We supply builders and renovators with windows for basement walls, and we want our own inward-opening basement window of the hopper type, with insulated glass and an insect screen.
These windows sit high under the ceiling, so ours is to be hung with its handles at the bottom, where people can reach them, and the bottom edge swings into the room.

1. Volume: 20,000 a year, all one size.
2. It fits a wall opening 826 mm wide and 419 mm high, with a joint of 5 to 8 mm all round. The wall is 200 mm thick. The window must line at least 170 mm of it without separate trim, and when shut nothing may stand proud of either wall face.
3. It opens to at least 50 degrees. Let go at any angle, it stays there, also in a draught of 75 Pa.
4. Moving the sash takes at most 70 N, square to it at the handles. Locking takes at most 45 N on a handle. The parts must bear the same forces at the ends of travel.
5. Shut, it withstands a wind pressure of 720 Pa and keeps out rain driven at 140 Pa.
6. Heat loss is at most 3.2 W/m²K over the whole window.
7. With the window open, insects over 2 mm stay out. The screen comes out from the room, by hand, for cleaning.
8. Broken glass can be replaced from the room with the frame left in the wall.
9. It lives in damp concrete and mortar, and must not rust, rot or need repainting for ten years.
10. One person fits it: at most 10 kg complete.
11. Works cost: at most 60 dollars, packed.

## Design

**What the wall and the weather ask**

An opening of 826 x 419 mm with an even joint gives a frame of 813 x 406 mm, 6.5 mm clear on each side. I make it 191 mm deep, so that it lines the wall by itself.

The sash comes out at 747 x 340 mm, or 0.254 m². At 720 Pa that is 0.254 x 720 = 183 N. Two hinges near the top edge and the locks near the bottom share it, about 46 N at each of four points. The hand loads are larger: 70 N at the handles, 320 mm from the hinge pivots. Two panes of 677 x 270 x 3 mm weigh 2.7 kg, and I estimate the glazed sash at 4.8 kg, or 47 N.

**Frame and glass**

Aluminium would be stiffer, but a bar running 191 mm from outdoors to the room carries heat straight through, and a thermal break costs money. Chambered PVC needs no paint and welds into watertight corners. Outer walls are 2 mm and most webs 1.5 mm. Separate head, sill and jamb sections would each be simpler, but at 60 dollars a window I want one die and one stock. So a single section carries the lock groove, hinge seat, seal ledge and screen groove on all four sides. Each bar is sawn 3 mm long at each end for the hot plate to melt away.

Single glass loses nearly 6 W/m²K. Two panes 13 mm apart give about 1/(0.17 + 0.17) = 2.9, counting the surfaces and the air gap, so I take a 19 mm unit. Alone, one pane would see at most 0.75 x 0.00072 x 270²/3² = 4.4 MPa in the wind, against the 15 to 20 MPa usually allowed in annealed float glass under gusts, so 3 mm is enough. The unit sits on foam tape, 4 mm clear of the PVC at its edges, on EPDM blocks. Snap-in beads on the room side hold it and pry out for reglazing.

**A sash that stays where it is left**

The obvious hinge is a fixed pivot at the top. It loses on two counts. The lip's room-side corner lies 6 mm above and 12 mm in front of the pivot, so at the 50 degrees asked it would rise nearly 7 mm, even when rounded, and it has 6 mm. The sash's centre, 164 mm below the pivot, would also rise nearly 60 mm, so a stay would have to hold the whole weight.

I let the pivot slide instead. A bar on each stile turns on a shoe in a vertical track, and a 126 mm strut ties a point 90 mm along the bar to the track's lower end. At 60 degrees the shoe has dropped 72 mm, so the centre rises only about 10 mm and the lip moves clear of the head. A four-bar stay would do this too, with more arms and rivets; two bars suit the cost aim. The track is 257 mm long and ends 3 mm below the head's hinge seat, so there is little height to spare above it.

Friction does the holding. In each shoe a screw squeezes three disc springs to about 120 N. They press an acetal pad onto the track's floor and the shoe up against the track's hems. Two faces at a coefficient of 0.2 give 48 N a shoe, roughly 100 N for both. At 60 degrees the shoe moves 113 mm per radian and the handles' axes 222 mm square to the sash, so a hand there needs 100 x 113/222 = 51 N, plus about 6 N for the weight. More drag would hold better in wind but soon use up the 70 N.

If the shoes stick while 70 N pushes the open sash shut, helped by its weight, that puts (70 x 0.320 + 47 x 0.142)/2 = 14.5 N m on each hinge, or about 165 N in each strut. The arms are stainless strip, 15 x 2.66 mm. The hinge lies in a 14 mm cavity between stile and jamb. Track screws bite in two PVC walls, each thickened to 4.3 mm.

**Pulling it shut**

One lock in the middle would be cheapest, but the rail's ends would be 373 mm from it. With two locks at 171 mm from the middle the overhang is 202 mm. A cantilever's bow grows with the fourth power of its length, so the single lock would bow the ends nearly twelve times as far, off a seal squeezed by only 2 mm. I use two.

Each is a zinc lever with a tongue that swings 90 degrees into the frame's groove, so there is no strike to buy or align. A ramp draws the sash in by 2.5 mm over 14 mm, a slope of 10 degrees. Both handles are the same casting, so both levers lie the same way when locked.

**Where the water goes**

Outside the seal, the ledge falls 1.5 mm in 15 mm toward the screen. Rain passes a slit of at least 0.6 mm into a gutter and leaves by two slots in the fin behind the screen. Water that passes the seal falls into the lock groove, through two 6.8 mm holes into the sill's lowest chamber, and out past flapped covers. A pressure of 140 Pa holds up 14 mm of water. From the outlet's lower edge, 9 mm up, to the groove's room-side rim at 26 mm there are 17 mm. The glazing pocket drains through the bottom rail.

**The screen**

The screen is a roll-formed aluminium frame of 719 x 324 mm, with ASA corner keys and bought 18 x 16 mesh. Two leaf springs press it down onto EPDM bumpers. Lifted 5 mm by its rings, its foot clears the 3.5 mm that the sill's ledge hides, and it swings into the room.

**Making and assembling**

At 20,000 a year the profiles, beads and seals are extruded; the hinge arms and tracks are stamped, the rivets cold headed, the shoes, pads and blocks moulded, and the handles and bases die-cast and powder coated. Glass, spacer, tape, mesh, spline, weep covers, disc springs, pivot and wave washers, nuts and screws are bought.

Frame and sash are drilled and welded, then the frame takes its seals, covers, bumpers and screen. Each handle is built onto its base before the base is screwed to the rail, because its stem screw goes in from behind. The glass goes in, then the riveted hinges are screwed to the stiles. The sash passes into the frame with its tracks 1 mm clear of the reveal on each side, rides up a ramp onto the hinge seat, and is screwed to the jambs. Slots in the tracks give 2 mm of adjustment up or down. Last, the friction is set.

**Check against the brief**

1. Volume: met by the processes chosen; one frame section and one sash section serve all eight bars.
2. Fit: met. The joint is 6.5 mm and the lining 191 mm, or 191.8 mm over the weep covers; the shut handles stay inside the frame.
3. Opening: met, 60 degrees. Staying put: met for weight by calculation, at about 12 N of drag needed out of 100. The draught is **missed** near shut. At 15 degrees the drag gives 4.0 N m against the wind's 2.9; at 5 degrees it gives 1.3 against 3.1, so the wind can swing the sash. Before release the holding friction must move from the shoes, which hardly slide near shut, to a sprung joint between each strut and its sash bar, the pair good for about 5 N m at the sash, so that it still holds with a third of the friction lost. The springs have to be worked out, and that rivet loses its float. The model doesn't have this change yet: it still has the holding friction in the shoes and lacks the sprung joints.
4. Forces: 57 N at the handles' axes by calculation, at its worst at full opening. **Missed** at the tip of an unlocked lever, which stands up over the glass, 85 mm nearer the hinges, and needs about 93 N. Both figures rest on assumed friction and are to be tested. With the friction moved as in 3, the tip needs (5.0 + 1.3)/0.137 = 46 N, weight included, plus what drag the unsprung shoes keep. Locking force: to be tested, with the seal's real stiffness. Strength at the ends of travel: to be tested.
5. Wind: the glass has ample margin, at 4.4 MPa of at least 15; the whole window is to be tested. Rain: to be tested, with only 3 mm of water head in hand.
6. Heat: 2.9 W/m²K at the glass; the whole window is to be tested.
7. Insects: met. Mesh openings are under 1.6 mm and the slit round the screen is at most 1 mm. Taking the screen out under the open sash: to be tested.
8. Reglazing: met, by the beads, once the handles are unscrewed.
9. Corrosion: to be tested. PVC and stainless steel are safe choices; the coated zinc and painted aluminium depend on their coats.
10. Mass: not shown. The estimate is 9 kg, too near 10 kg for a guess; the parts' volumes and densities have to be added up before release, and the frame's walls thinned if the sum is over.
11. Cost: not costed; material, bought parts, labour and packing have to be priced before release. The shared sections, two-bar hinge and single handle casting serve it.

Some other weak spots stay open. An open sash that leans in at the bottom sheds no rain, so the sill gets wet; the buyer has yet to be asked whether that will do. A handle left half turned, on its ramp, stays there only if friction exceeds about 2.5/14 = 0.18; that has to be measured on the coated casting, and the ramp made shallower if it falls short. The 1 mm beside each track and the 0.5 mm of float each way in the bar's rivets must absorb all the scatter of welded widths. That scatter is still to be added up from the sawing and welding tolerances; if it comes to more, the clearance and float must grow. Once the strut's rivet is sprung as in 3, the strut has to bend for its share.

design.py (build123d, millimetres) builds the pieces and their assembly, and ends with product, the parts list, where each made piece names the folder of its shop programs. Its other words: bodies: what moves as one, the first standing still; joins: how the copies of a body hold; joints: a tree, each at 0 in the pose drawn; holds_by: the pair that keeps a setting, or hand, or load; stops: copies that meet at the end of a range; loops: pins that close a linkage; order: each copy with the way it comes from, and how far; show: about six seconds of the product at work; stands: false if it is held, hung or bolted down; mounted: what a wall, door or bench holds; along: threaded on before the wire is fixed; in_place: wound, tied or threaded where it sits; carries: the load of its use; yearly: how many are made in a year; spec: the ratings, loads, sizes and flows of such a product; turn: leaves its place by turning. Part 1 of 2:

FILE: design.py
"""Vinyl basement window: welded PVC frame and sash, two friction hinges, two cam handles and an insect screen."""
from math import asin, cos, degrees, radians, sin, tan

from build123d import *


# Frame. Heights run inward from its outer edge; a size that ends in _AT is a depth behind its room face.
WIDTH, HEIGHT, DEPTH = 813, 406, 191
BURN_OFF = 3  # frame and sash bars are drawn as welded; each end is sawn so much longer and melts off on the hot plate
WALL, WEB, THICK, SCREW_WALL, SCREW_PAD = 2, 1.5, 4, 15, 4.3
RIB, RIBS_AT = 6, (0, 8, 69, 129, DEPTH - WALL)
FACE, REVEAL, STEP_AT, STEP_R = 19, 26, 29, 5
LOCK_AT, LOCK_FLOOR = 85, 15  # the groove that the cams lock into
LAND, LAND_AT = 27, 95  # the tracks' seat
LEAD_IN = 5  # the hinges pass clear of the reveal, then ride up a ramp onto their seat
STOP, STOP_AT = 46, 126  # the ledge that carries the seal
FALL = 1.5  # of the ledge, away from the seal
SCREEN_AT, SCREEN_GROOVE, SCREEN_FLOOR, FIN = 141, 9, 34, 52  # the fin backs the screen on all four sides
FIN_AT = SCREEN_AT + SCREEN_GROOVE
WEEP_X, WEEP_W, WEEP_H, DRAIN_X, DRAIN_D, DRAIN_DEPTH = 280, 25, 7, 340, 6.8, 4.5
OUTLET = RIB + WALL + WEEP_H / 2
WEEPS = ((SCREEN_FLOOR + WEEP_H / 2, FIN_AT + WALL), (OUTLET, DEPTH))  # through the fin, and through the weather face
COVER_L, COVER_RIM, COVER_T, COVER_PLAY = 6, 2, 0.8, 0.1
SEAL, BULB_R, BULB_H, BULB_WALL = 43, 3, 7, 0.5  # the shut sash squeezes the bulb by 2 mm
SEAL_FOOT, KERF, KERF_DEPTH = 42, 1.6, 5

# Sash. Heights run inward from the edge of its lip, depths from its room face.
INSET, SASH_AT, SASH_DEPTH, OPEN = 33, 99, 37, 60
SASH_W, SASH_H = WIDTH - 2 * INSET, HEIGHT - 2 * INSET
LIP, RECESS, REBATE, REBATE_DEPTH, POCKET, SIGHT = 8, 1, 18, 22, 31, 46
SEAL_RIB = 2.5  # widens the sealing face past the bulb, and locates the sash bar
DRIP = 2  # a nose on the weather edge sheds the rain clear of the seal
POCKET_DRAINS, RAIL_WEEPS, RAIL_WEEP_D = (-290, 0, 290), (-240, 240), 8
GLASS_DEPTH, PANE, GAP = 7, 3, 13
GLASS_EDGE, SPACER, TAPE_W, TAPE_T, TAPE_GAP, BLOCK_L, BLOCK_X = 35, 6, 9.5, 2.4, 1.5, 40, 240
GLASS_BACK = GLASS_DEPTH + 2 * PANE + GAP
LEDGE = GLASS_BACK + TAPE_GAP
LEG_TIP, LEG_DEPTH, LEG_T, CATCH, BARB = 21, 3.5, 1.5, 23.5, 0.5  # the bead's snap leg; its barb slopes both ways, so that it pries out

# Friction hinge: the sash bar pivots on a shoe in the track, and a strut guides it.
# Heights run from the jamb, lengths upward from the strut's fixed pivot.
TRACK_AT, TRACK_W, TRACK_FROM, TRACK_TO = 112, 22, -32, 225
TRACK_T, HEM_R, HEM_GAP, PLAY = 0.91, 1, 14.6, 0.3
ARM, STRUT, ARM_W, ARM_T, PIVOT_DROP = 90, 126, 15, 2.66, 6
BAR_L, BAR_SCREWS = 150, (30, 70, 150)
TRACK_SCREWS = (-20, 58, 192)
ADJUST, LOCK_HOLE = 2, 72  # the screws sit in slots; a round hole lets the fitter pin the track once the sash is set
RIVET_D, RIVET_TAIL, RIVET_FLARE, RIVET_HEAD, RIVET_HEAD_H, WASHER_T = 5, 4, 6, 8, 1.5, 1
PIVOT_RIM, PIVOT_FIT = 0.5, 0.1
FLOAT = 0.5  # each way along the sash bar's rivets; it takes up the width of the welded frame and sash
GRIP = ARM_T + WASHER_T + 2 * FLOAT
BAR_Z = INSET + LIP - LAND - ARM_T
STRUT_TOP = BAR_Z - WASHER_T - FLOAT
STRUT_Z = STRUT_TOP - ARM_T
HEM_X, HEM_Z = TRACK_W / 2 - HEM_R - TRACK_T, TRACK_T + 2 * HEM_R
FLANGE, SOLE = HEM_X - PLAY, TRACK_T + PLAY
PIVOT_Z = HEIGHT - INSET - PIVOT_DROP - ARM - STRUT
SWING = degrees(asin(ARM * sin(radians(OPEN)) / STRUT))
SHOE_UP = ARM * cos(radians(OPEN)) + STRUT * cos(radians(SWING))
STROKE = ARM + STRUT - SHOE_UP
SCREW_HEAD, SCREW_HOLE, PILOT, PILOT_DEPTH = 8, 4.5, 3.2, 14  # for screws of 4 and 4.2
SHOE_NOSE, SHOE_TAIL = 6, 53
TAB_W, TAB_ROOT, RELIEF = 7, 5.5, 1.2  # two tabs, bent up from the track's floor, stop the shoe with their edges
TAB_Y = SHOE_UP - SHOE_TAIL - TAB_W / 2
FRICTION_BOSS, FRICTION_L, FRICTION_HOLE, NUT_AF, NUT_T, PAD_D, PAD_T = 16, 6, 6.6, 10, 3, 10, 1.4
DISC_BORE, DISCS_FREE, DISCS_H = 3.2, 2.1, 1.65  # three disc springs in series, squeezed to about 120 N
FRICTION_Y = FRICTION_BOSS / 2 - SHOE_TAIL
DISCS_Z = TRACK_T + PAD_T
NUT_Z = DISCS_Z + DISCS_FREE

# Cam handle. Heights run from the sash's face.
HANDLE_X, HANDLE_UP, TURN = 171, 14, 90
BASE_L, BASE_W, BASE_H, BASE_R, BASE_SCREWS = 50, 22, 7, 7, 36
TONGUE, HUB_W, HUB_Z, HANDLE_H, DRAW = 28, 22, 8, 28, 2.5
CAM_Z = SASH_AT - LOCK_AT
LEVER_OUTER, LEVER_INNER = ((18, -HUB_W / 2), (23, 28), (11, 88)), ((1, 85), (10, 48), (12, 18))
LEVER_Z, LEVER_RISE, TIP_H, NECK_X = 16, (15, 32), 25, 5
SLOPE_X, SLOPE_ANGLE, RAMP_END = -7, 48, 3
HUB_HOLLOW, LEVER_HOLLOW, CAST_WALL = (-2, 16), ((17.5, 15), (15.5, 48), (7.5, 81)), 2.5
STEM_D, BOSS_D, BASE_LEDGE, WAVE_GAP, THREAD_DEPTH = 8, 11, 3.7, 0.7, 12
STEM_WASHER, STEM_ROOT, HEAD_ROOM, BASE_BOSS = (4.3, 16), 0.5, 9, 12
SEAT_R, LUG_ANGLE, LUG_H = 10, 40, 2.2
STEM_END = BASE_LEDGE - WAVE_GAP

# Screen. Heights run inward from its outer edge, depths from its room face.
# It passes between the jambs' ledges and stands 3.5 behind those of head and sill; lifted by 5, its foot swings into the room.
SCREEN_W, SCREEN_H, SCREEN_BAR = 719, 324, 13
SCREEN_D, SCREEN_T, SCREEN_R, SEAM_LAP, SEAM_PLAY = 8, 0.46, 0.5, 3, 0.05
GROOVE, GROOVE_FLOOR, UNDERCUT, SPLINE_D, MESH_T = 7, 3.6, 1.2, 4, 0.3
SEAM = SCREEN_BAR - 2 * (SCREEN_R + SCREEN_T)
SCREEN_EDGE = (HEIGHT - SCREEN_H) / 2
KEY = 19
KEY_LEG, KEY_SLOT, PRESS = 25, 16, 0.09
STAND_OFF, STAND_OFF_D = 0.6, 6  # a pad on each bottom key keeps a slit open for the rain off the ledge
BUMPER_L, BUMPER_H, BUMPER_R = 30, 16, 1  # in the sill's corners; they centre the screen and carry it clear of the gutter
RING_D, RING_W, RING_T, RING_REACH, RING_LEAN = 21, 2.5, 3, 18, 25
PEG, PEG_D, PEG_HEAD = 9.5, 3, 4.2
SPRING_X, SPRING_SPAN, SPRING_W, SPRING_T, SPRING_FREE = 230, 110, 6, 0.61, 10
CREST_R, HOOK_NECK, HOOK_R, HOOK_L, HOOK_W, HOOK_ANGLE, SLOT_L, SLOT_W = 20, 1, 2.5, 6, 2.6, 172, 9, 3.2
SPRING_H = SCREEN_EDGE - SCREEN_FLOOR
SPRING_SLOPE = degrees(asin((SPRING_H - SPRING_T / 2) / (SPRING_SPAN / 2)))
SPRING_LEG = SPRING_SPAN / 2 - (CREST_R + SPRING_T / 2) * radians(SPRING_SLOPE)

UP = (Align.CENTER, Align.CENTER, Align.MIN)


def patch(x0, x1, y0, y1, mode=Mode.ADD):
    """A rectangle between its sides, in the open sketch."""
    with Locations(((x0 + x1) / 2, (y0 + y1) / 2)):
        Rectangle(x1 - x0, y1 - y0, mode=mode)


def corners(sketch, *points):
    return [sketch.vertices().sort_by_distance((*point, 0))[0] for point in points]


def cut_length(section, length, holes=(), mitred=True):
    """A length of profile along X, with its heights along Y and its depths along Z."""
    with BuildPart() as member:
        with BuildSketch(Plane.YZ):
            add(section)
        extrude(amount=length / 2, both=True)
        for end in (-1, 1) if mitred else ():
            split(bisect_by=Plane((end * length / 2, 0, 0), z_dir=(-end, -1, 0)))
        for at, along, diameter, depth in holes:
            with Locations(Plane(at, z_dir=along)):
                Hole(diameter / 2, depth)
    return member.part


def turned(*profile):
    with BuildPart() as part:
        with BuildSketch(Plane.XZ):
            Polygon(*profile, align=None)
        revolve()
    return part.part


def washer(bore, outside, thickness):
    return turned((bore / 2, 0), (outside / 2, 0), (outside / 2, thickness), (bore / 2, thickness))


# Frame

def frame_section():
    shoulder = TRACK_AT + TRACK_W / 2  # the track is pushed home against it
    with BuildSketch() as outline:
        Polygon((RIB, 0), (FACE, 0), (FACE, STEP_AT), (REVEAL, STEP_AT), (REVEAL, LOCK_AT), (LOCK_FLOOR, LOCK_AT), (LOCK_FLOOR, LAND_AT),
                (REVEAL, LAND_AT), (LAND, LAND_AT + LEAD_IN), (LAND, shoulder), (LAND + HEM_Z, shoulder), (LAND + HEM_Z, STOP_AT),
                (STOP, STOP_AT), (STOP - FALL, SCREEN_AT), (SCREEN_FLOOR, SCREEN_AT), (SCREEN_FLOOR, FIN_AT + WALL),
                (FACE, DEPTH), (RIB, DEPTH), align=None)
        fillet(corners(outline, (REVEAL, STEP_AT)), STEP_R)
    webs = [*[(0, STOP, at, at + WEB) for at in (STEP_AT, (STEP_AT + LOCK_AT) / 2, LOCK_AT - WALL, FIN_AT)],
            (0, STOP, STOP_AT, STOP_AT + WALL),
            (SCREW_WALL, SCREW_WALL + WALL, LAND_AT, STOP_AT),  # the track's screws pass two walls, both thickened there
            *[(at, at + SCREW_PAD, TRACK_AT - 5, TRACK_AT + 5) for at in (SCREW_WALL, LAND - SCREW_PAD)],
            (LAND - WALL, STOP, shoulder, STOP_AT),
            (SEAL_FOOT - KERF - WEB, STOP, STOP_AT, STOP_AT + KERF_DEPTH + WEB)]  # round the seal's kerf
    with BuildSketch() as chambers:
        add(outline.sketch)
        offset(amount=-WALL, kind=Kind.INTERSECTION)
        for web in webs:
            patch(*web, Mode.SUBTRACT)
    with BuildSketch() as section:
        add(outline.sketch - chambers.sketch)
        for at in RIBS_AT:  # they key into the wall
            patch(0, RIB, at, at + WALL)
        patch(SCREEN_FLOOR, FIN, FIN_AT, FIN_AT + WALL)
        tips = section.vertices().group_by(Axis.X)
        fillet(tips[0] + tips[-1], 0.6)
        fillet(corners(section, (FACE, 0), (FACE, STEP_AT), (REVEAL, LOCK_AT), (REVEAL, LAND_AT), (FACE, DEPTH)), 1)
        patch(SEAL_FOOT - KERF / 2, SEAL_FOOT + KERF / 2, STOP_AT, STOP_AT + WEB, Mode.SUBTRACT)
        patch(SEAL_FOOT - KERF, SEAL_FOOT + KERF, STOP_AT + WEB, STOP_AT + KERF_DEPTH, Mode.SUBTRACT)
    return section.sketch


def jamb_pilots(up):
    return [((up * (PIVOT_Z + y - HEIGHT / 2), LAND, TRACK_AT), (0, -1, 0), PILOT, PILOT_DEPTH) for y in TRACK_SCREWS]


def sill_drains():  # from the lock groove into the lowest chamber, and on through two webs to the weeps
    down = [((x, LOCK_FLOOR, (LOCK_AT + LAND_AT) / 2), (0, -1, 0), DRAIN_D, DRAIN_DEPTH) for x in (-DRAIN_X, DRAIN_X)]
    return down + [((x, OUTLET, DEPTH), (0, 0, -1), DRAIN_D, DEPTH - STOP_AT - WALL + DRAIN_DEPTH) for x in (-WEEP_X, WEEP_X)]


def make_frame_head():
    return cut_length(frame_section(), WIDTH)


def make_frame_sill():
    with BuildPart() as sill:
        add(cut_length(frame_section(), WIDTH, sill_drains()))
        for height, at in WEEPS:
            with BuildSketch(Plane.XY.offset(at)), Locations((-WEEP_X, height), (WEEP_X, height)):
                SlotOverall(WEEP_W, WEEP_H)
            extrude(amount=-WALL, mode=Mode.SUBTRACT)
    return sill.part


def make_left_jamb():
    return cut_length(frame_section(), HEIGHT, jamb_pilots(1))


def make_right_jamb():
    return cut_length(frame_section(), HEIGHT, jamb_pilots(-1))


def make_weep_cover():  # its one-way flap, which keeps out wind and insects, is left undrawn
    width, height = WEEP_W - 2 * COVER_PLAY, WEEP_H - 2 * COVER_PLAY
    with BuildPart() as cover:
        with BuildSketch():
            SlotOverall(WEEP_W + 2 * COVER_RIM, WEEP_H + 2 * COVER_RIM)
        extrude(amount=COVER_T)
        with BuildSketch():
            SlotOverall(width, height)
        extrude(amount=-COVER_L)
        with BuildSketch(Plane.YZ):
            Polygon((height / 2, -COVER_L), (height / 2 + BARB, -WALL), (height / 2, -WALL), align=None)
        extrude(amount=WEEP_H / 2, both=True)
        with BuildSketch():
            SlotOverall(width - 2 * COVER_T, height - 2 * COVER_T)
        extrude(amount=COVER_L, both=True, mode=Mode.SUBTRACT)
    return cover.part


def seal_section():
    centre = STOP_AT - BULB_H + BULB_R
    with BuildSketch() as section:
        patch(SEAL - BULB_R, SEAL + BULB_R, centre, STOP_AT)
        with Locations((SEAL, centre)):
            Circle(BULB_R)
        patch(0, STOP + BULB_R, STOP_AT, DEPTH, Mode.SUBTRACT)
        offset(amount=-BULB_WALL, mode=Mode.SUBTRACT)
        patch(SEAL_FOOT - KERF / 2, SEAL_FOOT + KERF / 2, STOP_AT, STOP_AT + WEB)
        with Locations((SEAL_FOOT, STOP_AT + WEB)):
            Trapezoid(KERF + 2 * BARB, 2.5, 70, align=(Align.CENTER, Align.MIN))
    return section.sketch


def make_long_seal():
    return cut_length(seal_section(), WIDTH)


def make_short_seal():
    return cut_length(seal_section(), HEIGHT)


# Sash and glazing

def sash_section():
    slot = LEG_DEPTH + LEG_T + BARB + PLAY
    nose, rib = ([(tip, at), (tip, at - WEB)] for tip, at in ((REBATE - DRIP, SASH_DEPTH), (LIP - SEAL_RIB, REBATE_DEPTH)))
    with BuildSketch() as section:
        Polygon((0, RECESS), (LIP, RECESS), (LIP, 0), (POCKET, 0), (POCKET, LEDGE), (SIGHT, LEDGE), (SIGHT, LEDGE + WALL),
                (GLASS_EDGE + WALL, SASH_DEPTH), *nose, (REBATE, SASH_DEPTH - WEB), (REBATE, REBATE_DEPTH), *rib,
                (LIP, REBATE_DEPTH - WEB), (LIP, RECESS + WALL), (0, RECESS + WALL), align=None)
        fillet(corners(section, (0, RECESS), (POCKET, 0)), 0.8)
        fillet(corners(section, *nose, *rib), 0.7)
        # Three chambers, so that every screw passes two thick walls
        patch(LIP + WALL, REBATE, THICK, GLASS_DEPTH, Mode.SUBTRACT)
        patch(LIP + THICK, REBATE + WALL - THICK, GLASS_DEPTH + THICK, REBATE_DEPTH - WALL, Mode.SUBTRACT)
        Polygon((REBATE + WALL, slot + WEB), (POCKET - WALL, slot + WEB), (POCKET - WALL, LEDGE + WALL), (SIGHT - 3, LEDGE + WALL),
                (GLASS_EDGE + 1, SASH_DEPTH - WALL), (REBATE + WALL, SASH_DEPTH - WALL), align=None, mode=Mode.SUBTRACT)
        # The bead's groove, with a heel and a catch
        patch(LEG_TIP - 1, POCKET, LEG_DEPTH - BARB - PLAY, slot, Mode.SUBTRACT)
        patch(POCKET - WEB, POCKET, WALL, LEG_DEPTH)
        patch(CATCH, CATCH + WEB, LEG_DEPTH + LEG_T, slot)
    return section.sketch


def stile_pilots(up):
    return [((up * (SASH_H / 2 - PIVOT_DROP - y), LIP, TRACK_AT - SASH_AT), (0, 1, 0), PILOT, PILOT_DEPTH) for y in BAR_SCREWS]


def rail_holes():  # under each base, two pilots and room for the stem screw's head
    row = (-BASE_SCREWS / 2, PILOT, PILOT_DEPTH), (0, HEAD_ROOM, THICK), (BASE_SCREWS / 2, PILOT, PILOT_DEPTH)
    return [((middle + x, HANDLE_UP, 0), (0, 0, 1), *size) for middle in (-HANDLE_X, HANDLE_X) for x, *size in row]


def rail_drains():  # from each bay of the glazing pocket into the chamber, and from there out beyond the seal
    edge = (RAIL_WEEP_D + 1) / 2
    down = [((x, POCKET, LEDGE - edge), (0, -1, 0), RAIL_WEEP_D, 3 * WALL) for x in POCKET_DRAINS]
    return down + [((x, REBATE, SASH_DEPTH - WALL - edge), (0, 1, 0), RAIL_WEEP_D, 3 * WALL) for x in RAIL_WEEPS]


def make_top_rail():
    return cut_length(sash_section(), SASH_W)


def make_bottom_rail():
    return cut_length(sash_section(), SASH_W, rail_holes() + rail_drains())


def make_left_stile():
    return cut_length(sash_section(), SASH_H, stile_pilots(1))


def make_right_stile():
    return cut_length(sash_section(), SASH_H, stile_pilots(-1))


def bead_section():
    back, hook = LEG_DEPTH + LEG_T, CATCH - PLAY
    with BuildSketch() as section:
        Polygon((POCKET, RECESS), (SIGHT, RECESS), (SIGHT, GLASS_DEPTH), (SIGHT - WEB, GLASS_DEPTH), (SIGHT - WEB, RECESS + WALL),
                (POCKET + WALL, RECESS + WALL), (POCKET + WALL, back), (hook, back), (hook - BARB, back + BARB),
                (hook - BARB - PLAY, back + BARB), (LEG_TIP, back - PLAY), (LEG_TIP, LEG_DEPTH), (POCKET, LEG_DEPTH), align=None)
        fillet(corners(section, (SIGHT, RECESS)), WEB)
    return section.sketch


def make_long_bead():
    return cut_length(bead_section(), SASH_W - 2 * (SIGHT + PLAY), mitred=False)


def make_short_bead():
    return cut_length(bead_section(), SASH_H - 2 * (POCKET + PLAY), mitred=False)


def block_section():
    with BuildSketch() as section:
        patch(POCKET, GLASS_EDGE, GLASS_DEPTH, GLASS_BACK)
    return section.sketch


def make_setting_block():
    return cut_length(block_section(), BLOCK_L, mitred=False)


def glazing_layer(thickness, outer, inner=None):
    with BuildPart() as layer:
        with BuildSketch():
            Rectangle(SASH_W - 2 * outer, SASH_H - 2 * outer)
            if inner:
                Rectangle(SASH_W - 2 * inner, SASH_H - 2 * inner, mode=Mode.SUBTRACT)
        extrude(amount=thickness)
    return layer.part


def make_pane():
    return glazing_layer(PANE, GLASS_EDGE)


def make_spacer():  # one strip, notched and folded at the corners with its film whole; its one taped joint is left undrawn
    return glazing_layer(GAP, SIGHT - SPACER, SIGHT)


def make_edge_sealant():
    return glazing_layer(GAP, GLASS_EDGE, SIGHT - SPACER)


def make_glazing_tape():
    return glazing_layer(TAPE_T, SIGHT - TAPE_W, SIGHT)


# Friction hinge: every piece lies along Y, with Z away from the jamb

def tab_relief():
    """The H-shaped slot that frees the stop tabs."""
    half, back = TAB_W / 2, TAB_ROOT + RELIEF / 2
    right = [(back, -half - RELIEF), (back, -half), (RELIEF / 2, -half), (RELIEF / 2, half), (back, half), (back, half + RELIEF)]
    return [(side * x, TAB_Y + side * y) for side in (1, -1) for x, y in right]


def make_track():
    with BuildPart() as track:
        with BuildSketch(Plane.XZ.offset(-TRACK_TO)):
            with Locations((0, TRACK_T + HEM_R)):
                SlotCenterToCenter(2 * HEM_X, 2 * (HEM_R + TRACK_T))
                SlotCenterToCenter(2 * HEM_X, 2 * HEM_R, mode=Mode.SUBTRACT)
            patch(-HEM_GAP / 2, HEM_GAP / 2, HEM_Z, HEM_Z + TRACK_T, Mode.SUBTRACT)
        extrude(amount=TRACK_TO - TRACK_FROM)
        with BuildSketch():
            with Locations(*[(0, y) for y in TRACK_SCREWS]):
                SlotCenterToCenter(2 * ADJUST, SCREW_HOLE, rotation=90)
            with Locations((0, LOCK_HOLE)):
                Circle(SCREW_HOLE / 2)
            Polygon(*tab_relief(), align=None)
            patch(-TAB_ROOT, TAB_ROOT, TAB_Y - TAB_W / 2, TAB_Y + TAB_W / 2)
        extrude(amount=TRACK_T, mode=Mode.SUBTRACT)
        with BuildSketch(Plane.XZ.offset(-TAB_Y)):
            with BuildLine():
                knee = JernArc((TAB_ROOT, TRACK_T / 2), (-1, 0), HEM_R + TRACK_T / 2, -90)
                PolarLine(knee @ 1, TAB_ROOT - RELIEF / 2 - knee.length, 90)
            trace(line_width=TRACK_T)
            mirror(about=Plane.YZ)
        extrude(amount=TAB_W / 2, both=True)
        with Locations(Plane((0, 0, 0), z_dir=(0, 0, -1))):
            CounterSinkHole(RIVET_TAIL / 2, RIVET_D / 2, counter_sink_angle=90)
    return track.part


def shoe_tunnel():
    """The room under the shoe, which passes over the track's top screw."""
    half = SCREW_HEAD / 2 + 2 * PLAY
    with BuildPart() as tunnel:
        with BuildSketch(Plane.XY.offset(SOLE)):
            patch(-half, half, FRICTION_Y + FRICTION_BOSS / 2, 2 * SHOE_NOSE)
        extrude(amount=STRUT_Z - SOLE, taper=1)
    return tunnel.part

def nut_pocket():
    """Holds the friction screw's nut, and under it the disc springs and the pad."""
    with BuildPart() as pocket:
        with BuildSketch(Plane.XY.offset(SOLE)), Locations((0, FRICTION_Y)):
            RegularPolygon((NUT_AF + PLAY) / 2, 6, major_radius=False, rotation=30)
        extrude(amount=NUT_Z + NUT_T - SOLE, taper=0.6)
    return pocket.part

def make_shoe():
    """The friction screw squeezes the disc springs, which press the pad onto the track's floor and the shoe's flanges up against the hems."""
    half = HEM_GAP / 2 - PLAY
    with BuildPart() as shoe:
        with BuildSketch(Plane.XY.offset(SOLE)):
            patch(-FLANGE, FLANGE, -SHOE_TAIL, SHOE_NOSE)
        extrude(amount=HEM_Z - SOLE)
        with BuildSketch(Plane.XY.offset(HEM_Z)) as body:
            patch(-half, half, -SHOE_TAIL, SHOE_NOSE)
            fillet(body.vertices(), 2)
        extrude(amount=STRUT_TOP - HEM_Z, taper=1)
        add([shoe_tunnel(), nut_pocket()], mode=Mode.SUBTRACT)
        Hole((RIVET_D + PLAY) / 2)
        with Locations((0, FRICTION_Y)):
            Hole(FRICTION_HOLE / 2)
    return shoe.part


def make_friction_pad():
    with BuildPart() as pad:
        Cylinder(PAD_D / 2, PAD_T, align=UP)
        chamfer(pad.edges().sort_by(Axis.Z)[0], PLAY)
    return pad.part


def make_pivot_block():
    """Fills the track's lower end, under the lowest screw; the pivot rivet passes through it and holds the strut off the track."""
    top, screw = STRUT_Z - WASHER_T, TRACK_SCREWS[0]
    with BuildPart() as block:
        with BuildSketch(Plane.XY.offset(TRACK_T)):
            patch(-FLANGE, FLANGE, TRACK_FROM, FLANGE)
        extrude(amount=2 * HEM_R - PLAY)
        with BuildSketch(Plane.XY.offset(TRACK_T)):
            SlotCenterPoint((0, screw / 2 - ADJUST), (0, 0), HEM_GAP - 2 * PLAY)
        extrude(amount=top - TRACK_T, taper=1)
        with BuildSketch(Plane.XY.offset(HEM_Z - PLAY)):  # the screw's head sinks between two stiffening ribs
            SlotCenterPoint((0, screw + ADJUST), (0, screw - 2 * ADJUST), HEAD_ROOM)
        extrude(amount=top, taper=-1, mode=Mode.SUBTRACT)
        Hole((RIVET_D + PIVOT_FIT) / 2)
        with BuildSketch(), Locations((0, screw)):
            SlotCenterToCenter(2 * ADJUST, SCREW_HOLE, rotation=90)
        extrude(amount=top, mode=Mode.SUBTRACT)
    return block.part


def make_strut():
    with BuildPart() as strut:
        with BuildSketch():
            SlotCenterPoint((0, STRUT / 2), (0, 0), ARM_W)
        extrude(amount=ARM_T)
        with Locations((0, 0, ARM_T)):
            CounterSinkHole((RIVET_D + PLAY) / 2, (RIVET_HEAD + PLAY) / 2, counter_sink_angle=90)
        with Locations((0, STRUT)):
            Hole((RIVET_D + PLAY) / 2)
    return strut.part


def make_sash_bar():
    with BuildPart() as bar:
        with BuildSketch():
            SlotCenterPoint((0, -BAR_L / 2), (0, 0), ARM_W)
        extrude(amount=ARM_T)
        with Locations((0, 0, ARM_T), (0, -ARM, ARM_T)):
            CounterSinkHole(RIVET_TAIL / 2, RIVET_FLARE / 2, counter_sink_angle=90)
        with Locations(*[Plane((0, -y, 0), z_dir=(0, 0, -1)) for y in BAR_SCREWS]):
            CounterSinkHole(SCREW_HOLE / 2, SCREW_HEAD / 2, counter_sink_angle=90)
    return bar.part


def make_rivet():
    """A shoulder rivet, its tail spun flush into the arm's countersink."""
    flare = (RIVET_FLARE - RIVET_TAIL) / 2
    with BuildPart() as rivet:
        with BuildSketch(Plane.XZ) as profile:
            patch(0, RIVET_HEAD / 2, -GRIP - RIVET_HEAD_H, -GRIP)
            fillet(corners(profile, (RIVET_HEAD / 2, -GRIP - RIVET_HEAD_H)), 0.5)
            patch(0, RIVET_D / 2, -GRIP, 0)
            Polygon((0, 0), (RIVET_TAIL / 2, 0), (RIVET_TAIL / 2, ARM_T - flare), (RIVET_FLARE / 2, ARM_T), (0, ARM_T), align=None)
        revolve()
    return rivet.part


def pivot_rivet_top():
    """The pivot rivet's profile from the track's floor up: its shoulder, and the countersunk head that the strut turns under."""
    shank, head, crown = RIVET_D / 2, RIVET_HEAD / 2, STRUT_TOP + PIVOT_RIM
    return [(shank, TRACK_T), (shank, STRUT_TOP - head + shank), (head, STRUT_TOP), (head, crown), (0, crown)]


def make_pivot_rivet():  # its tail is spun flush under the track
    return turned((0, 0), (RIVET_D / 2, 0), (RIVET_TAIL / 2, (RIVET_D - RIVET_TAIL) / 2), (RIVET_TAIL / 2, TRACK_T), *pivot_rivet_top())


# Cam handle: the tongue points to -X and the lever to +Y when it is unlocked

def sector(radius, angle):
    """A sector about -X, in the open sketch."""
    side = radius * tan(radians(angle / 2))
    Polygon((0, 0), (-radius, side), (-radius, -side), align=None)
    Circle(radius, mode=Mode.INTERSECT)


def under_handle():
    """All that lies below the hub and the lever; the die parts along its top."""
    with BuildPart() as under:
        with BuildSketch(Plane.YZ) as side:
            knees = (LEVER_RISE[1], LEVER_Z), (LEVER_RISE[0], HUB_Z)
            Polygon((-80, -60), (160, -60), (160, LEVER_Z), *knees, (-80, HUB_Z), align=None)
            fillet(corners(side, knees[0]), 40)
            fillet(corners(side, knees[1]), 12)
        extrude(amount=100, both=True)
    return under.part


def over_tongue(drop=0):
    """All that lies above the tongue, its cam ramp and the slope up to the hub."""
    with BuildPart() as over:
        with BuildSketch(Plane.XZ.offset(-RAMP_END)) as front:
            x, z = SLOPE_X + drop / 2, CAM_Z - drop
            Polygon((-2 * TONGUE, z), (x, z), (x + HANDLE_H / tan(radians(SLOPE_ANGLE)), z + HANDLE_H), (-2 * TONGUE, z + HANDLE_H), align=None)
            fillet(corners(front, (x, z)), 10)
        extrude(amount=HUB_W, dir=(0, 1, 0))
        extrude(front.sketch, amount=HUB_W, dir=(0, -RAMP_END - HUB_W / 2, -DRAW))  # the ramp draws the sash onto its seal
    return over.part


def make_handle():
    half = HUB_W / 2
    with BuildPart() as hollow:  # hub and lever are cored from below
        with BuildSketch(Plane.XY.offset(HUB_Z)) as plan:
            patch(*HUB_HOLLOW, CAST_WALL - half, half - CAST_WALL)
            fillet(plan.vertices(), 1.5)
        extrude(amount=HANDLE_H - HUB_Z - 4, taper=2)
        add(over_tongue(4), mode=Mode.SUBTRACT)
        with BuildSketch(Plane.XY.offset(HUB_Z)):
            SlotArc(Edge.make_three_point_arc(*LEVER_HOLLOW), 2 * CAST_WALL)
        extrude(amount=TIP_H - HUB_Z - CAST_WALL, taper=2)
        fillet(hollow.faces().filter_by(lambda face: face.normal_at().Z > 0.5).edges(), 1)
    with BuildPart() as handle:
        with BuildSketch(Plane.XY.offset(HUB_Z)) as plan:
            with BuildLine():
                ThreePointArc(*LEVER_OUTER)
                ThreePointArc(*LEVER_INNER)
                Line(LEVER_OUTER[2], LEVER_INNER[0])
                Polyline(LEVER_INNER[2], (NECK_X, half), (-TONGUE, half), (-TONGUE, -half), LEVER_OUTER[0])
            make_face()
            fillet(corners(plan, LEVER_OUTER[2], LEVER_INNER[0], LEVER_INNER[2], (NECK_X, half)), 4.5)
            fillet(corners(plan, (-TONGUE, half), (-TONGUE, -half), LEVER_OUTER[0]), 3)
        extrude(amount=HANDLE_H - HUB_Z + 2)
        draft(handle.faces().sort_by(Axis.Z)[1:-1], Plane.XY.offset(HUB_Z), 3)
        with BuildSketch(Plane.YZ):  # the crown falls toward the tip
            with BuildLine():
                crown = ThreePointArc((-15, HANDLE_H - 0.5), (20, HANDLE_H), (95, TIP_H))
                Polyline(crown @ 1, (95, 0), (-15, 0), crown @ 0)
            make_face()
        extrude(amount=40, both=True, mode=Mode.INTERSECT)
        fillet(handle.faces().sort_by(Axis.Z)[-1].edges(), 1.5)
        for room in (over_tongue(), under_handle(), hollow.part):
            add(room, mode=Mode.SUBTRACT)
        with BuildSketch(Plane.XY.offset(HUB_Z)):  # a boss carries the stem
            Circle(BOSS_D / 2)
        boss = extrude(amount=HANDLE_H - HUB_Z - 3, taper=-2, mode=Mode.PRIVATE)
        add(boss - over_tongue(2))
        with BuildSketch(Plane.XY.offset(STEM_END)):
            Circle(STEM_D / 2 - 0.1)
        extrude(amount=HUB_Z - STEM_END, taper=-1.5)
        fillet(handle.edges().sort_by_distance((0, STEM_D / 2, HUB_Z))[0], STEM_ROOT)
        with BuildSketch(Plane.XY.offset(HUB_Z).rotated((0, 0, -TURN / 2))):  # stop lug
            sector(SEAT_R - PLAY, LUG_ANGLE)
        extrude(amount=-LUG_H)
        with Locations((0, 0, STEM_END)):
            Hole(2, THREAD_DEPTH)  # M4
    return handle.part


def make_handle_base():
    with BuildPart() as recess:  # room for the washers and the stem's screw, between two bosses
        with BuildSketch() as plan:
            Rectangle(BASE_L - 4 * WALL, BASE_W - 2 * WALL)
            with GridLocations(BASE_SCREWS, 0, 2, 1):
                Rectangle(BASE_BOSS, BASE_BOSS, mode=Mode.SUBTRACT)
            fillet(plan.vertices(), 1)
        extrude(amount=BASE_LEDGE)
        draft(recess.faces().sort_by(Axis.Z)[1:-1], Plane.XY, 3)
        fillet(recess.edges().group_by(Axis.Z)[-1], 0.5)
    with BuildPart() as base:
        with BuildSketch():
            RectangleRounded(BASE_L, BASE_W, BASE_R)
        extrude(amount=BASE_H, taper=4)
        fillet(base.edges().group_by(Axis.Z)[-1], 1.2)
        add(recess.part, mode=Mode.SUBTRACT)
        with BuildSketch(Plane.XY.offset(BASE_LEDGE)):  # the hub bears on a wide seat
            Circle(SEAT_R)
        extrude(amount=HUB_Z - BASE_LEDGE)
        with BuildSketch():
            Circle(STEM_D / 2)
        extrude(amount=HUB_Z, taper=-1.5, mode=Mode.SUBTRACT)
        with Locations((0, 0, HUB_Z)):
            CounterSinkHole(STEM_D / 2, STEM_D / 2 + STEM_ROOT + PLAY, counter_sink_angle=90)
        with BuildSketch(Plane.XY.offset(HUB_Z)):  # the lug runs between the sector's two sides
            sector(SEAT_R, LUG_ANGLE + TURN)
        extrude(amount=-LUG_H - PLAY, mode=Mode.SUBTRACT)
        with Locations((0, 0, BASE_H)), GridLocations(BASE_SCREWS, 0, 2, 1):
            CounterSinkHole(SCREW_HOLE / 2, SCREW_HEAD / 2, counter_sink_angle=90)
    return base.part


def make_stem_washer():  # thick, as it takes the leverage of a pull on the lever
    return washer(*STEM_WASHER, ARM_T)


# Insect screen

def screen_bar_line():
    """The middle of the strip from the hem's fold: round the box, through the spline's groove on the weather side, and up into the hem."""
    t, inner, back, fold = SCREEN_T / 2, SCREEN_BAR - SCREEN_T / 2, SCREEN_D - SCREEN_T / 2, SCREEN_D - SCREEN_T - SCREEN_R
    tuck = (inner - SCREEN_T, GROOVE_FLOOR - t), (SEAM + SCREEN_T + SEAM_PLAY + t, fold)
    return [(inner, fold), (inner, t), (t, t), (t, back), (GROOVE - t + UNDERCUT, back), (GROOVE - t, GROOVE_FLOOR - t), *tuck]


def bar_slots(span, springs):  # for the keys' barbs and the springs' hooks
    reaches = [(0, span / 2 - KEY - KEY_SLOT), *[(x, SPRING_SPAN / 2 + SLOT_L / 3) for x in springs]]
    return [x + end * reach for x, reach in reaches for end in (-1, 1)]


def screen_bar(span, springs=()):
    with BuildSketch() as section:
        with BuildLine():
            FilletPolyline(*screen_bar_line(), radius=SCREEN_R + SCREEN_T / 2)
            # The hem locks the box shut and gives the mesh a round edge
            hem = JernArc(screen_bar_line()[0], (0, 1), SCREEN_R + SCREEN_T / 2, 180)
            PolarLine(hem @ 1, SEAM_LAP, -90)
        trace(line_width=SCREEN_T)
    with BuildPart() as bar:
        add(cut_length(section.sketch, span - 2 * KEY, mitred=False))
        with BuildSketch(Plane.XZ), Locations(*[(x, SCREEN_D / 2) for x in bar_slots(span, springs)]):
            SlotOverall(SLOT_L, SLOT_W)
        extrude(amount=-SCREEN_T, mode=Mode.SUBTRACT)
    return bar.part


def make_screen_top_bar():
    return screen_bar(SCREEN_W, (-SPRING_X, SPRING_X))


def make_screen_bottom_bar():
    return screen_bar(SCREEN_W)


def make_screen_side_bar():
    return screen_bar(SCREEN_H)


def make_top_key():
    web, tight = (SCREEN_D - WALL) / 2, PRESS / 2
    with BuildPart() as leg:  # four ribs with a lead-in, pressed into the bar
        with BuildSketch(Plane.YZ.offset(KEY + KEY_LEG)):
            patch(SCREEN_T - tight, GROOVE - SCREEN_T / 2 + tight, web, web + WALL)
            patch((GROOVE - WALL) / 2, (GROOVE + WALL) / 2, SCREEN_T - tight, SCREEN_D - SCREEN_T + tight)
        extrude(amount=-KEY_LEG - 1)
        chamfer(leg.edges().group_by(Axis.X)[-1].group_by(SortBy.LENGTH)[0], 1)
        with BuildSketch(Plane.XY.offset(web)), Locations((KEY + KEY_SLOT, 0)):  # a barb snaps into the bar's slot
            reach = SLOT_L / 2 - 0.7
            Polygon((-reach, 0), (0, 0), (reach, SCREEN_T), (-reach, SCREEN_T), align=None)
        extrude(amount=WALL)
    with BuildPart() as key:
        with BuildSketch(Plane.XY.offset(web)) as block:
            Polygon((0, 0), (KEY, 0), (KEY, SCREEN_BAR), (SCREEN_BAR, KEY), (0, KEY), align=None)
        extrude(amount=SCREEN_D - web, taper=1)
        extrude(block.sketch, amount=-web, taper=1)
        with BuildSketch(Plane.XY.offset(GROOVE_FLOOR)) as groove:  # the spline's groove turns the corner
            patch(GROOVE, KEY + 1, GROOVE, SEAM)
            patch(GROOVE, SEAM, GROOVE, KEY + 1)
            patch(SEAM + WALL, KEY + 1, SEAM + WALL, KEY + 1)
            fillet(corners(groove, *[(at, at) for at in (GROOVE, SEAM, SEAM + WALL)]), 1.5)
        extrude(amount=SCREEN_D, taper=-1, mode=Mode.SUBTRACT)
        with BuildSketch(Plane.XY.offset(WALL)) as pocket:  # cored from the weather side
            patch(WALL, KEY - WALL, WALL, GROOVE - WALL)
            patch(WALL, GROOVE - WALL, WALL, KEY - WALL)
            fillet(pocket.vertices(), 1)
        extrude(amount=SCREEN_D, taper=-1, mode=Mode.SUBTRACT)
        add(leg.part)
        mirror(leg.part, Plane((0, 0, 0), z_dir=(1, -1, 0)))
    return key.part


def ring_peg():  # its end is hot-staked into a countersink under the spline
    neck = GROOVE_FLOOR - (PEG_HEAD - PEG_D)
    return turned((0, 0), (PEG_D / 2, 0), (PEG_D / 2, neck), (PEG_HEAD / 2, GROOVE_FLOOR), (0, GROOVE_FLOOR))


def make_bottom_key():
    with BuildPart() as key:
        add(make_top_key())
        with Locations((PEG, PEG)):
            add(ring_peg(), mode=Mode.SUBTRACT)
        with BuildSketch(), Locations((GROOVE / 2, GROOVE / 2)):
            Circle(STAND_OFF_D / 2)
        extrude(amount=-STAND_OFF, taper=45)
    return key.part


def bumper_outline():
    """An L about the corner of the groove's floor: its foot lies under the screen and its upright beside it."""
    upright = STOP - SCREEN_FLOOR
    return [(0, 0), (BUMPER_L, 0), (BUMPER_L, SPRING_H), (upright, SPRING_H), (upright, BUMPER_H), (0, BUMPER_H)]


def make_screen_bumper():  # it also shuts the gutter's end against insects
    with BuildPart() as bumper:
        with BuildSketch() as plan:
            Polygon(*bumper_outline(), align=None)
            fillet(plan.vertices(), BUMPER_R)
        extrude(amount=SCREEN_D / 2, both=True)
    return bumper.part


def make_pull_ring():
    with BuildPart() as ring:
        with BuildSketch():
            SlotCenterPoint((0, RING_REACH / 4), (0, 0), PEG_D + 2)
            with Locations((0, RING_REACH)):
                Circle(RING_D / 2)
                Circle(RING_D / 2 - RING_W, mode=Mode.SUBTRACT)
        extrude(amount=-RING_T)
        fillet(ring.faces().sort_by(Axis.Z)[0].edges(), 0.7)
        add(ring_peg())
    return ring.part


def make_screen_spring():
    """A bowed leaf that stands on its shoulders; its two hooks slide in slots of the top bar."""
    with BuildLine() as bow:
        top = JernArc((0, SPRING_H - SPRING_T / 2), (1, 0), CREST_R + SPRING_T / 2, -SPRING_SLOPE)
        leg = PolarLine(top @ 1, SPRING_LEG, -SPRING_SLOPE)
    with BuildLine() as hook:
        neck = PolarLine(leg @ 1, HOOK_NECK, -SPRING_SLOPE)
        curl = JernArc(neck @ 1, neck % 1, HOOK_R + SPRING_T / 2, -HOOK_ANGLE)
        PolarLine(curl @ 1, HOOK_L, -SPRING_SLOPE - HOOK_ANGLE)
    with BuildPart() as spring:
        for path, width in ((bow, SPRING_W), (hook, HOOK_W)):
            with BuildSketch(Plane.XZ):
                trace(path.line, line_width=SPRING_T)
            extrude(amount=width / 2, both=True)
        mirror(about=Plane.YZ)
    return spring.part


def screen_loop(inset, mode=Mode.ADD):
    """The screen's outline so far in from its edge, with round corners, in the open sketch."""
    RectangleRounded(SCREEN_W - 2 * inset, SCREEN_H - 2 * inset, SEAM + 1.5 - inset, mode=mode)


def make_mesh():
    with BuildPart() as mesh:
        with BuildSketch(Plane.XY.offset(GROOVE_FLOOR)):
            screen_loop(SEAM - MESH_T)
        extrude(amount=SCREEN_D + MESH_T - GROOVE_FLOOR)
        with BuildSketch():
            screen_loop(SEAM)
        extrude(amount=SCREEN_D, mode=Mode.SUBTRACT)
    return mesh.part


def make_spline():
    with BuildSketch(Plane.XY.offset(GROOVE_FLOOR + SPLINE_D / 2)) as loop:
        screen_loop((GROOVE + UNDERCUT / 2 + SEAM - MESH_T) / 2)
    path = loop.sketch.wire()
    with BuildPart() as spline:
        with BuildSketch(Plane(path @ 0, z_dir=path % 0)):
            Circle(SPLINE_D / 2)
        sweep(path=path)
    return spline.part


# Standard parts

def cross_head(body, top):
    with BuildPart() as screw:
        add(body)
        with BuildSketch(Plane.XY.offset(top)):
            Rectangle(4, 1)
            Rectangle(1, 4)
        extrude(amount=-1.5, mode=Mode.SUBTRACT)
    return screw.part


def make_track_screw():
    return cross_head(turned((0, -19), (0.4, -19), (2.1, -15.6), (2.1, 0), (4, 0), (4, 2), (2.6, 3.5), (0, 3.5)), 3.5)


def sash_screw(length):
    return cross_head(turned((0, -length), (0.15, -length), (2, 4.8 - length), (2, -2), (4, 0), (0, 0)), 0)


def make_bar_screw():
    return sash_screw(20)


def make_base_screw():
    return sash_screw(25)


def make_stem_screw():
    return turned((0, -10), (2, -10), (2, 0), (3.8, 0), (3.5, 0.9), (1.5, 2.2), (0, 2.2))


def make_friction_screw():
    return turned((0, -FRICTION_L), (2.4, -FRICTION_L), (3, 0.6 - FRICTION_L), (3, 0), (0, 0))


def make_friction_nut():
    with BuildPart() as nut:
        with BuildSketch():
            RegularPolygon(NUT_AF / 2, 6, major_radius=False)
        extrude(amount=NUT_T)
        Hole(3)  # M6
    return nut.part


def make_friction_spring():
    return washer(DISC_BORE, PAD_D, DISCS_H)


def make_pivot_washer():
    return washer(5.3, 10, WASHER_T)


def make_wave_washer():
    return washer(8.4, 16, 0.5)


# Places. Frame, sash and screen each have X to the right, Y down and Z into the wall, about the middle of their room face.

def sides(place, width, height):
    """Top, bottom, left, right."""
    return [place * Rot(0, 0, turn) * Pos(0, -span / 2) for turn, span in ((0, height), (180, height), (270, width), (90, width))]


def hinge(side, up=0, lift=0, lean=0, along=0):
    """A place on the left (-1) or right (1) hinge: up the track, off the jamb, then along an arm whose +Y leans toward the room."""
    jamb = Plane((side * (WIDTH / 2 - LAND), TRACK_AT, PIVOT_Z), x_dir=(0, -side, 0), z_dir=(-side, 0, 0))
    return jamb.location * Pos(0, up, lift) * Rot(0, 0, -side * lean) * Pos(0, along)


SIDES = (-1, 1)
FRAME = Pos(0, 0, HEIGHT / 2) * Rot(-90, 0, 0)
SASH = Pos(0, TRACK_AT, PIVOT_Z + SHOE_UP) * Rot(-90 - OPEN, 0, 0) * Pos(0, SASH_H / 2 - PIVOT_DROP, SASH_AT - TRACK_AT)
SCREEN = FRAME * Pos(0, 0, SCREEN_AT + STAND_OFF)
HANDLES = [SASH * Pos(side * HANDLE_X, SASH_H / 2 - HANDLE_UP) * Rot(180, 0, 0) for side in SIDES]
RIVETS = [place for side in SIDES for place in (hinge(side, SHOE_UP, BAR_Z), hinge(side, 0, BAR_Z, SWING, STRUT))]
PIVOTS = [hinge(side, 0, STRUT_Z) for side in SIDES]

if __name__ == "__main__":
    frame, sash, screen = sides(FRAME, WIDTH, HEIGHT), sides(SASH, SASH_W, SASH_H), sides(SCREEN, SCREEN_W, SCREEN_H)
    keys = [place * Pos(-span / 2, 0) for place, span in zip(screen, (SCREEN_W, SCREEN_W, SCREEN_H, SCREEN_H))]
    blocks = [place * Pos(x, 0) for place in sash[:2] for x in (-BLOCK_X, BLOCK_X)] + sash[2:]
    bumpers = [Pos(side * (WIDTH / 2 - SCREEN_FLOOR), FIN_AT - SCREEN_D / 2, SCREEN_FLOOR) * Rot(90, 90 + side * 90, 0) for side in SIDES]
    handle, base = make_handle(), make_handle_base()
    assembly = Compound(children=[
        frame[0] * make_frame_head(),  # Frame head-1
        frame[1] * make_frame_sill(),  # Frame sill-1
        frame[2] * make_left_jamb(),  # Left jamb-1
        frame[3] * make_right_jamb(),  # Right jamb-1
        *[frame[1] * Pos(end * WEEP_X, OUTLET, DEPTH) * make_weep_cover() for end in SIDES],  # Weep cover
        *[place * make_long_seal() for place in frame[:2]],  # Long seal
        *[place * make_short_seal() for place in frame[2:]],  # Short seal
        sash[0] * make_top_rail(),  # Top rail-1
        sash[1] * make_bottom_rail(),  # Bottom rail-1
        sash[2] * make_left_stile(),  # Left stile-1

        sash[3] * make_right_stile(),  # Right stile-1
        SASH * Pos(0, 0, GLASS_BACK) * make_glazing_tape(),  # Glazing tape-1

        *[place * make_setting_block() for place in blocks],  # Setting block
        *[SASH * Pos(0, 0, depth) * make_pane() for depth in (GLASS_BACK - PANE, GLASS_DEPTH)],  # Pane
        SASH * Pos(0, 0, GLASS_DEPTH + PANE) * make_spacer(),  # Spacer-1
        SASH * Pos(0, 0, GLASS_DEPTH + PANE) * make_edge_sealant(),  # Edge sealant-1
        *[place * make_long_bead() for place in sash[:2]],  # Long bead
        *[place * make_short_bead() for place in sash[2:]],  # Short bead
        *[hinge(side) * make_track() for side in SIDES],  # Track
        *[hinge(side) * make_pivot_block() for side in SIDES],  # Pivot block
        *[hinge(side, SHOE_UP) * make_shoe() for side in SIDES],  # Shoe
        *[hinge(side, SHOE_UP + FRICTION_Y, TRACK_T) * make_friction_pad() for side in SIDES],  # Friction pad
        *[hinge(side, SHOE_UP + FRICTION_Y, DISCS_Z) * make_friction_spring() for side in SIDES],  # Friction spring
        *[hinge(side, SHOE_UP + FRICTION_Y, NUT_Z, 30) * make_friction_nut() for side in SIDES],  # Friction nut
        *[hinge(side, SHOE_UP + FRICTION_Y, DISCS_Z + DISCS_H + FRICTION_L) * make_friction_screw() for side in SIDES],  # Friction screw
        *[hinge(side, 0, STRUT_Z, SWING) * make_strut() for side in SIDES],  # Strut
        *[hinge(side, SHOE_UP, BAR_Z, -OPEN) * make_sash_bar() for side in SIDES],  # Sash bar
        *[place * make_rivet() for place in RIVETS],  # Rivet
        *[hinge(side) * make_pivot_rivet() for side in SIDES],  # Pivot rivet
        *[place * Pos(0, 0, -WASHER_T) * make_pivot_washer() for place in RIVETS + PIVOTS],  # Pivot washer
        *[hinge(side, y, TRACK_T if y > 0 else HEM_Z - PLAY) * make_track_screw() for side in SIDES for y in TRACK_SCREWS],  # Track screw
        *[hinge(side, SHOE_UP, BAR_Z, -OPEN, -y) * Rot(180, 0, 0) * make_bar_screw() for side in SIDES for y in BAR_SCREWS],  # Bar screw
        *[place * base for place in HANDLES],  # Handle base
        *[place * Pos(end * BASE_SCREWS / 2, 0, BASE_H) * make_base_screw() for place in HANDLES for end in SIDES],  # Base screw
        *[place * handle for place in HANDLES],  # Handle
        *[place * Pos(0, 0, STEM_END) * make_wave_washer() for place in HANDLES],  # Wave washer
        *[place * Pos(0, 0, STEM_END - ARM_T) * make_stem_washer() for place in HANDLES],  # Stem washer
        *[place * Pos(0, 0, STEM_END - ARM_T) * Rot(180, 0, 0) * make_stem_screw() for place in HANDLES],  # Stem screw
        screen[0] * make_screen_top_bar(),  # Screen top bar-1
        screen[1] * make_screen_bottom_bar(),  # Screen bottom bar-1
        *[place * make_screen_side_bar() for place in screen[2:]],  # Screen side bar
        *[place * make_top_key() for place in (keys[0], keys[3])],  # Top key
        *[place * make_bottom_key() for place in (keys[2], keys[1])],  # Bottom key
        *[screen[1] * Pos(end * (PEG - SCREEN_W / 2), PEG) * Rot(0, 0, -end * RING_LEAN) * make_pull_ring() for end in SIDES],  # Pull ring
        *[screen[0] * Pos(end * SPRING_X, 0, SCREEN_D / 2) * Rot(90, 0, 0) * make_screen_spring() for end in SIDES],  # Screen spring
        *[place * make_screen_bumper() for place in bumpers],  # Screen bumper
        SCREEN * make_mesh(),  # Mesh-1
        SCREEN * make_spline(),  # Spline-1
    ])


def made(material, finish, *names, **more):
    return {name: {"folder": name.lower().replace(" ", "_"), "material": material, "finish": finish, **more} for name in names}


def copies(name, *numbers):
    return [f"{name}-{number}" for number in numbers]


def put(names, way, travel=40):
    return {"put": names, "from": tuple(way), "travel": travel}


X, Y, Z = Vector(1, 0, 0), Vector(0, 1, 0), Vector(0, 0, 1)
SASH_UP, SASH_OUT = Z.rotate(Axis.X, -OPEN), -Y.rotate(Axis.X, -OPEN)
HANDS = ((1, "left", -1), (2, "right", 1))
JAMBS, STILES, RAILS = ["Left jamb-1", "Right jamb-1"], ["Left stile-1", "Right stile-1"], ["Top rail-1", "Bottom rail-1"]
FRAME_BARS = ["Frame head-1", "Frame sill-1", *JAMBS]
SEALS, BEADS = (copies(f"Long {name}", 1, 2) + copies(f"Short {name}", 1, 2) for name in ("seal", "bead"))
BLOCKS = copies("Setting block", *range(1, 7))


def hinge_steps(n, hand, side):
    inward, at_shoe, at_strut, at_block = -side * X, 2 * n - 1, 2 * n, 4 + n
    arms = {"group": f"{hand} arms", "steps": [
        {"put": [f"Strut-{n}"]}, put([f"Rivet-{at_strut}"], -inward), put([f"Pivot washer-{at_strut}"], inward), put([f"Sash bar-{n}"], inward),
        put([f"Pivot washer-{at_shoe}"], -inward), put([f"Shoe-{n}"], -inward), put([f"Rivet-{at_shoe}"], -inward),
        *[put([f"Friction {name}-{n}"], -inward) for name in ("nut", "spring", "pad")]]}
    return {"group": f"{hand} hinge", "steps": [
        {"put": [f"Track-{n}"]}, put([f"Pivot block-{n}"], -Z, 60), put([f"Pivot washer-{at_block}"], inward),
        arms, put([f"@{hand} arms"], Z, 250), put([f"Pivot rivet-{n}"], inward), put([f"Friction screw-{n}"], inward)]}


def handle_steps(n, hand):
    return {"group": f"{hand} lock", "steps": [{"put": [f"Handle base-{n}"]}, put([f"Handle-{n}"], SASH_OUT),
                                               *[put([f"{name}-{n}"], -SASH_OUT) for name in ("Wave washer", "Stem washer", "Stem screw")]]}


product = {
    "name": "Vinyl basement hopper window, hung with its handles down",
    "yearly": 20000,
    "pieces": {
        **made("PVC", "white plastic", "Frame head", "Frame sill", "Left jamb", "Right jamb",
               "Top rail", "Bottom rail", "Left stile", "Right stile", "Long bead", "Short bead"),
        **made("rubber EPDM", "light grey plastic", "Long seal", "Short seal", tube=2 * BULB_R),
        **made("rubber EPDM", "black rubber", "Setting block"),
        **made("rubber EPDM", "light grey plastic", "Screen bumper"),
        **made("stainless steel 304", "stainless steel", "Track", "Strut", "Sash bar", "Stem washer"),
        **made("stainless steel 304", "stainless steel", "Rivet", "Pivot rivet", set=True),
        **made("acetal (POM)", "black plastic", "Shoe", "Friction pad"),
        **made("PA6-GF30", "light grey plastic", "Pivot block"),
        **made("zinc", "white paint", "Handle", "Handle base"),
        **made("aluminium 3003-H14", "white paint", "Screen top bar", "Screen bottom bar", "Screen side bar"),
        **made("ASA", "white plastic", "Top key", "Bottom key"),
        **made("PC", "white plastic", "Pull ring", set=True),
        **made("stainless spring steel 301", "stainless steel", "Screen spring", flexible=True),  # drawn as fitted, bowed further when free
        "Pane": {"bought": "float glass 3 mm, cut to size", "material": "glass", "finish": "clear"},
        "Spacer": {"bought": "self-adhesive desiccant foam spacer 13 x 6 with vapour barrier film, off the reel", "material": "foam", "finish": "#6f7078 plastic"},
        "Edge sealant": {"bought": "hot-melt butyl sealant for insulating glass", "material": "rubber", "finish": "black rubber"},
        "Glazing tape": {"bought": "double-sided soft PVC foam glazing tape 2.4 x 9.5", "material": "foam", "finish": "light grey plastic"},
        "Mesh": {"bought": "glass-fibre insect mesh 18 x 16", "material": "fabric", "finish": "#a4a3a8 clear", "grams": 27},  # an open grey weave
        "Spline": {"bought": "screen spline 4 mm", "material": "rubber", "finish": "grey rubber"},
        "Track screw": {"bought": "TAPPING 4.2x19", "material": "stainless steel 304"},
        "Bar screw": {"bought": "WOOD 4x20", "material": "stainless steel 304"},
        "Base screw": {"bought": "WOOD 4x25", "material": "stainless steel 304", "finish": "blackened steel"},
        "Friction screw": {"bought": "ISO4026 M6x6", "material": "brass C360", "finish": "brass"},
        "Friction nut": {"bought": "ISO4035 M6", "material": "stainless steel 304"},
        "Friction spring": {"bought": "disc spring 10 x 3.2 x 0.4, stack of three in series", "material": "stainless spring steel 301", "finish": "stainless steel"},
        "Weep cover": {"bought": "snap-in weep cover with flap, for a slot of 25 x 7", "material": "ASA", "finish": "white plastic"},
        "Pivot washer": {"bought": "NYLON M5"},
        "Wave washer": {"bought": "DIN137 M8", "material": "stainless spring steel 301", "finish": "stainless steel"},
        "Stem screw": {"bought": "ISO7380 M4x10", "material": "stainless steel 304"},
    },
    "bodies": {
        "frame": FRAME_BARS,  # it takes the screen too, which a hand can lift out against its springs
        "sash": [*RAILS, *STILES, *BEADS, *BLOCKS, "Glazing tape-1", "Spacer-1", "Edge sealant-1", *copies("Pane", 1, 2),
                 *copies("Sash bar", 1, 2), *copies("Bar screw", *range(1, 7)), *copies("Rivet", 1, 2, 3, 4), *copies("Pivot washer", 1, 2, 3, 4),
                 *copies("Handle base", 1, 2), *copies("Base screw", 1, 2, 3, 4)],
        **{f"{hand} shoe": [f"Shoe-{n}", *[f"Friction {name}-{n}" for name in ("screw", "nut", "spring", "pad")]] for n, hand, _ in HANDS},
        **{f"{hand} strut": [f"Strut-{n}", f"Pivot washer-{4 + n}"] for n, hand, _ in HANDS},
        **{f"{hand} handle": [f"Handle-{n}", f"Wave washer-{n}", f"Stem washer-{n}", f"Stem screw-{n}"] for n, hand, _ in HANDS},
    },
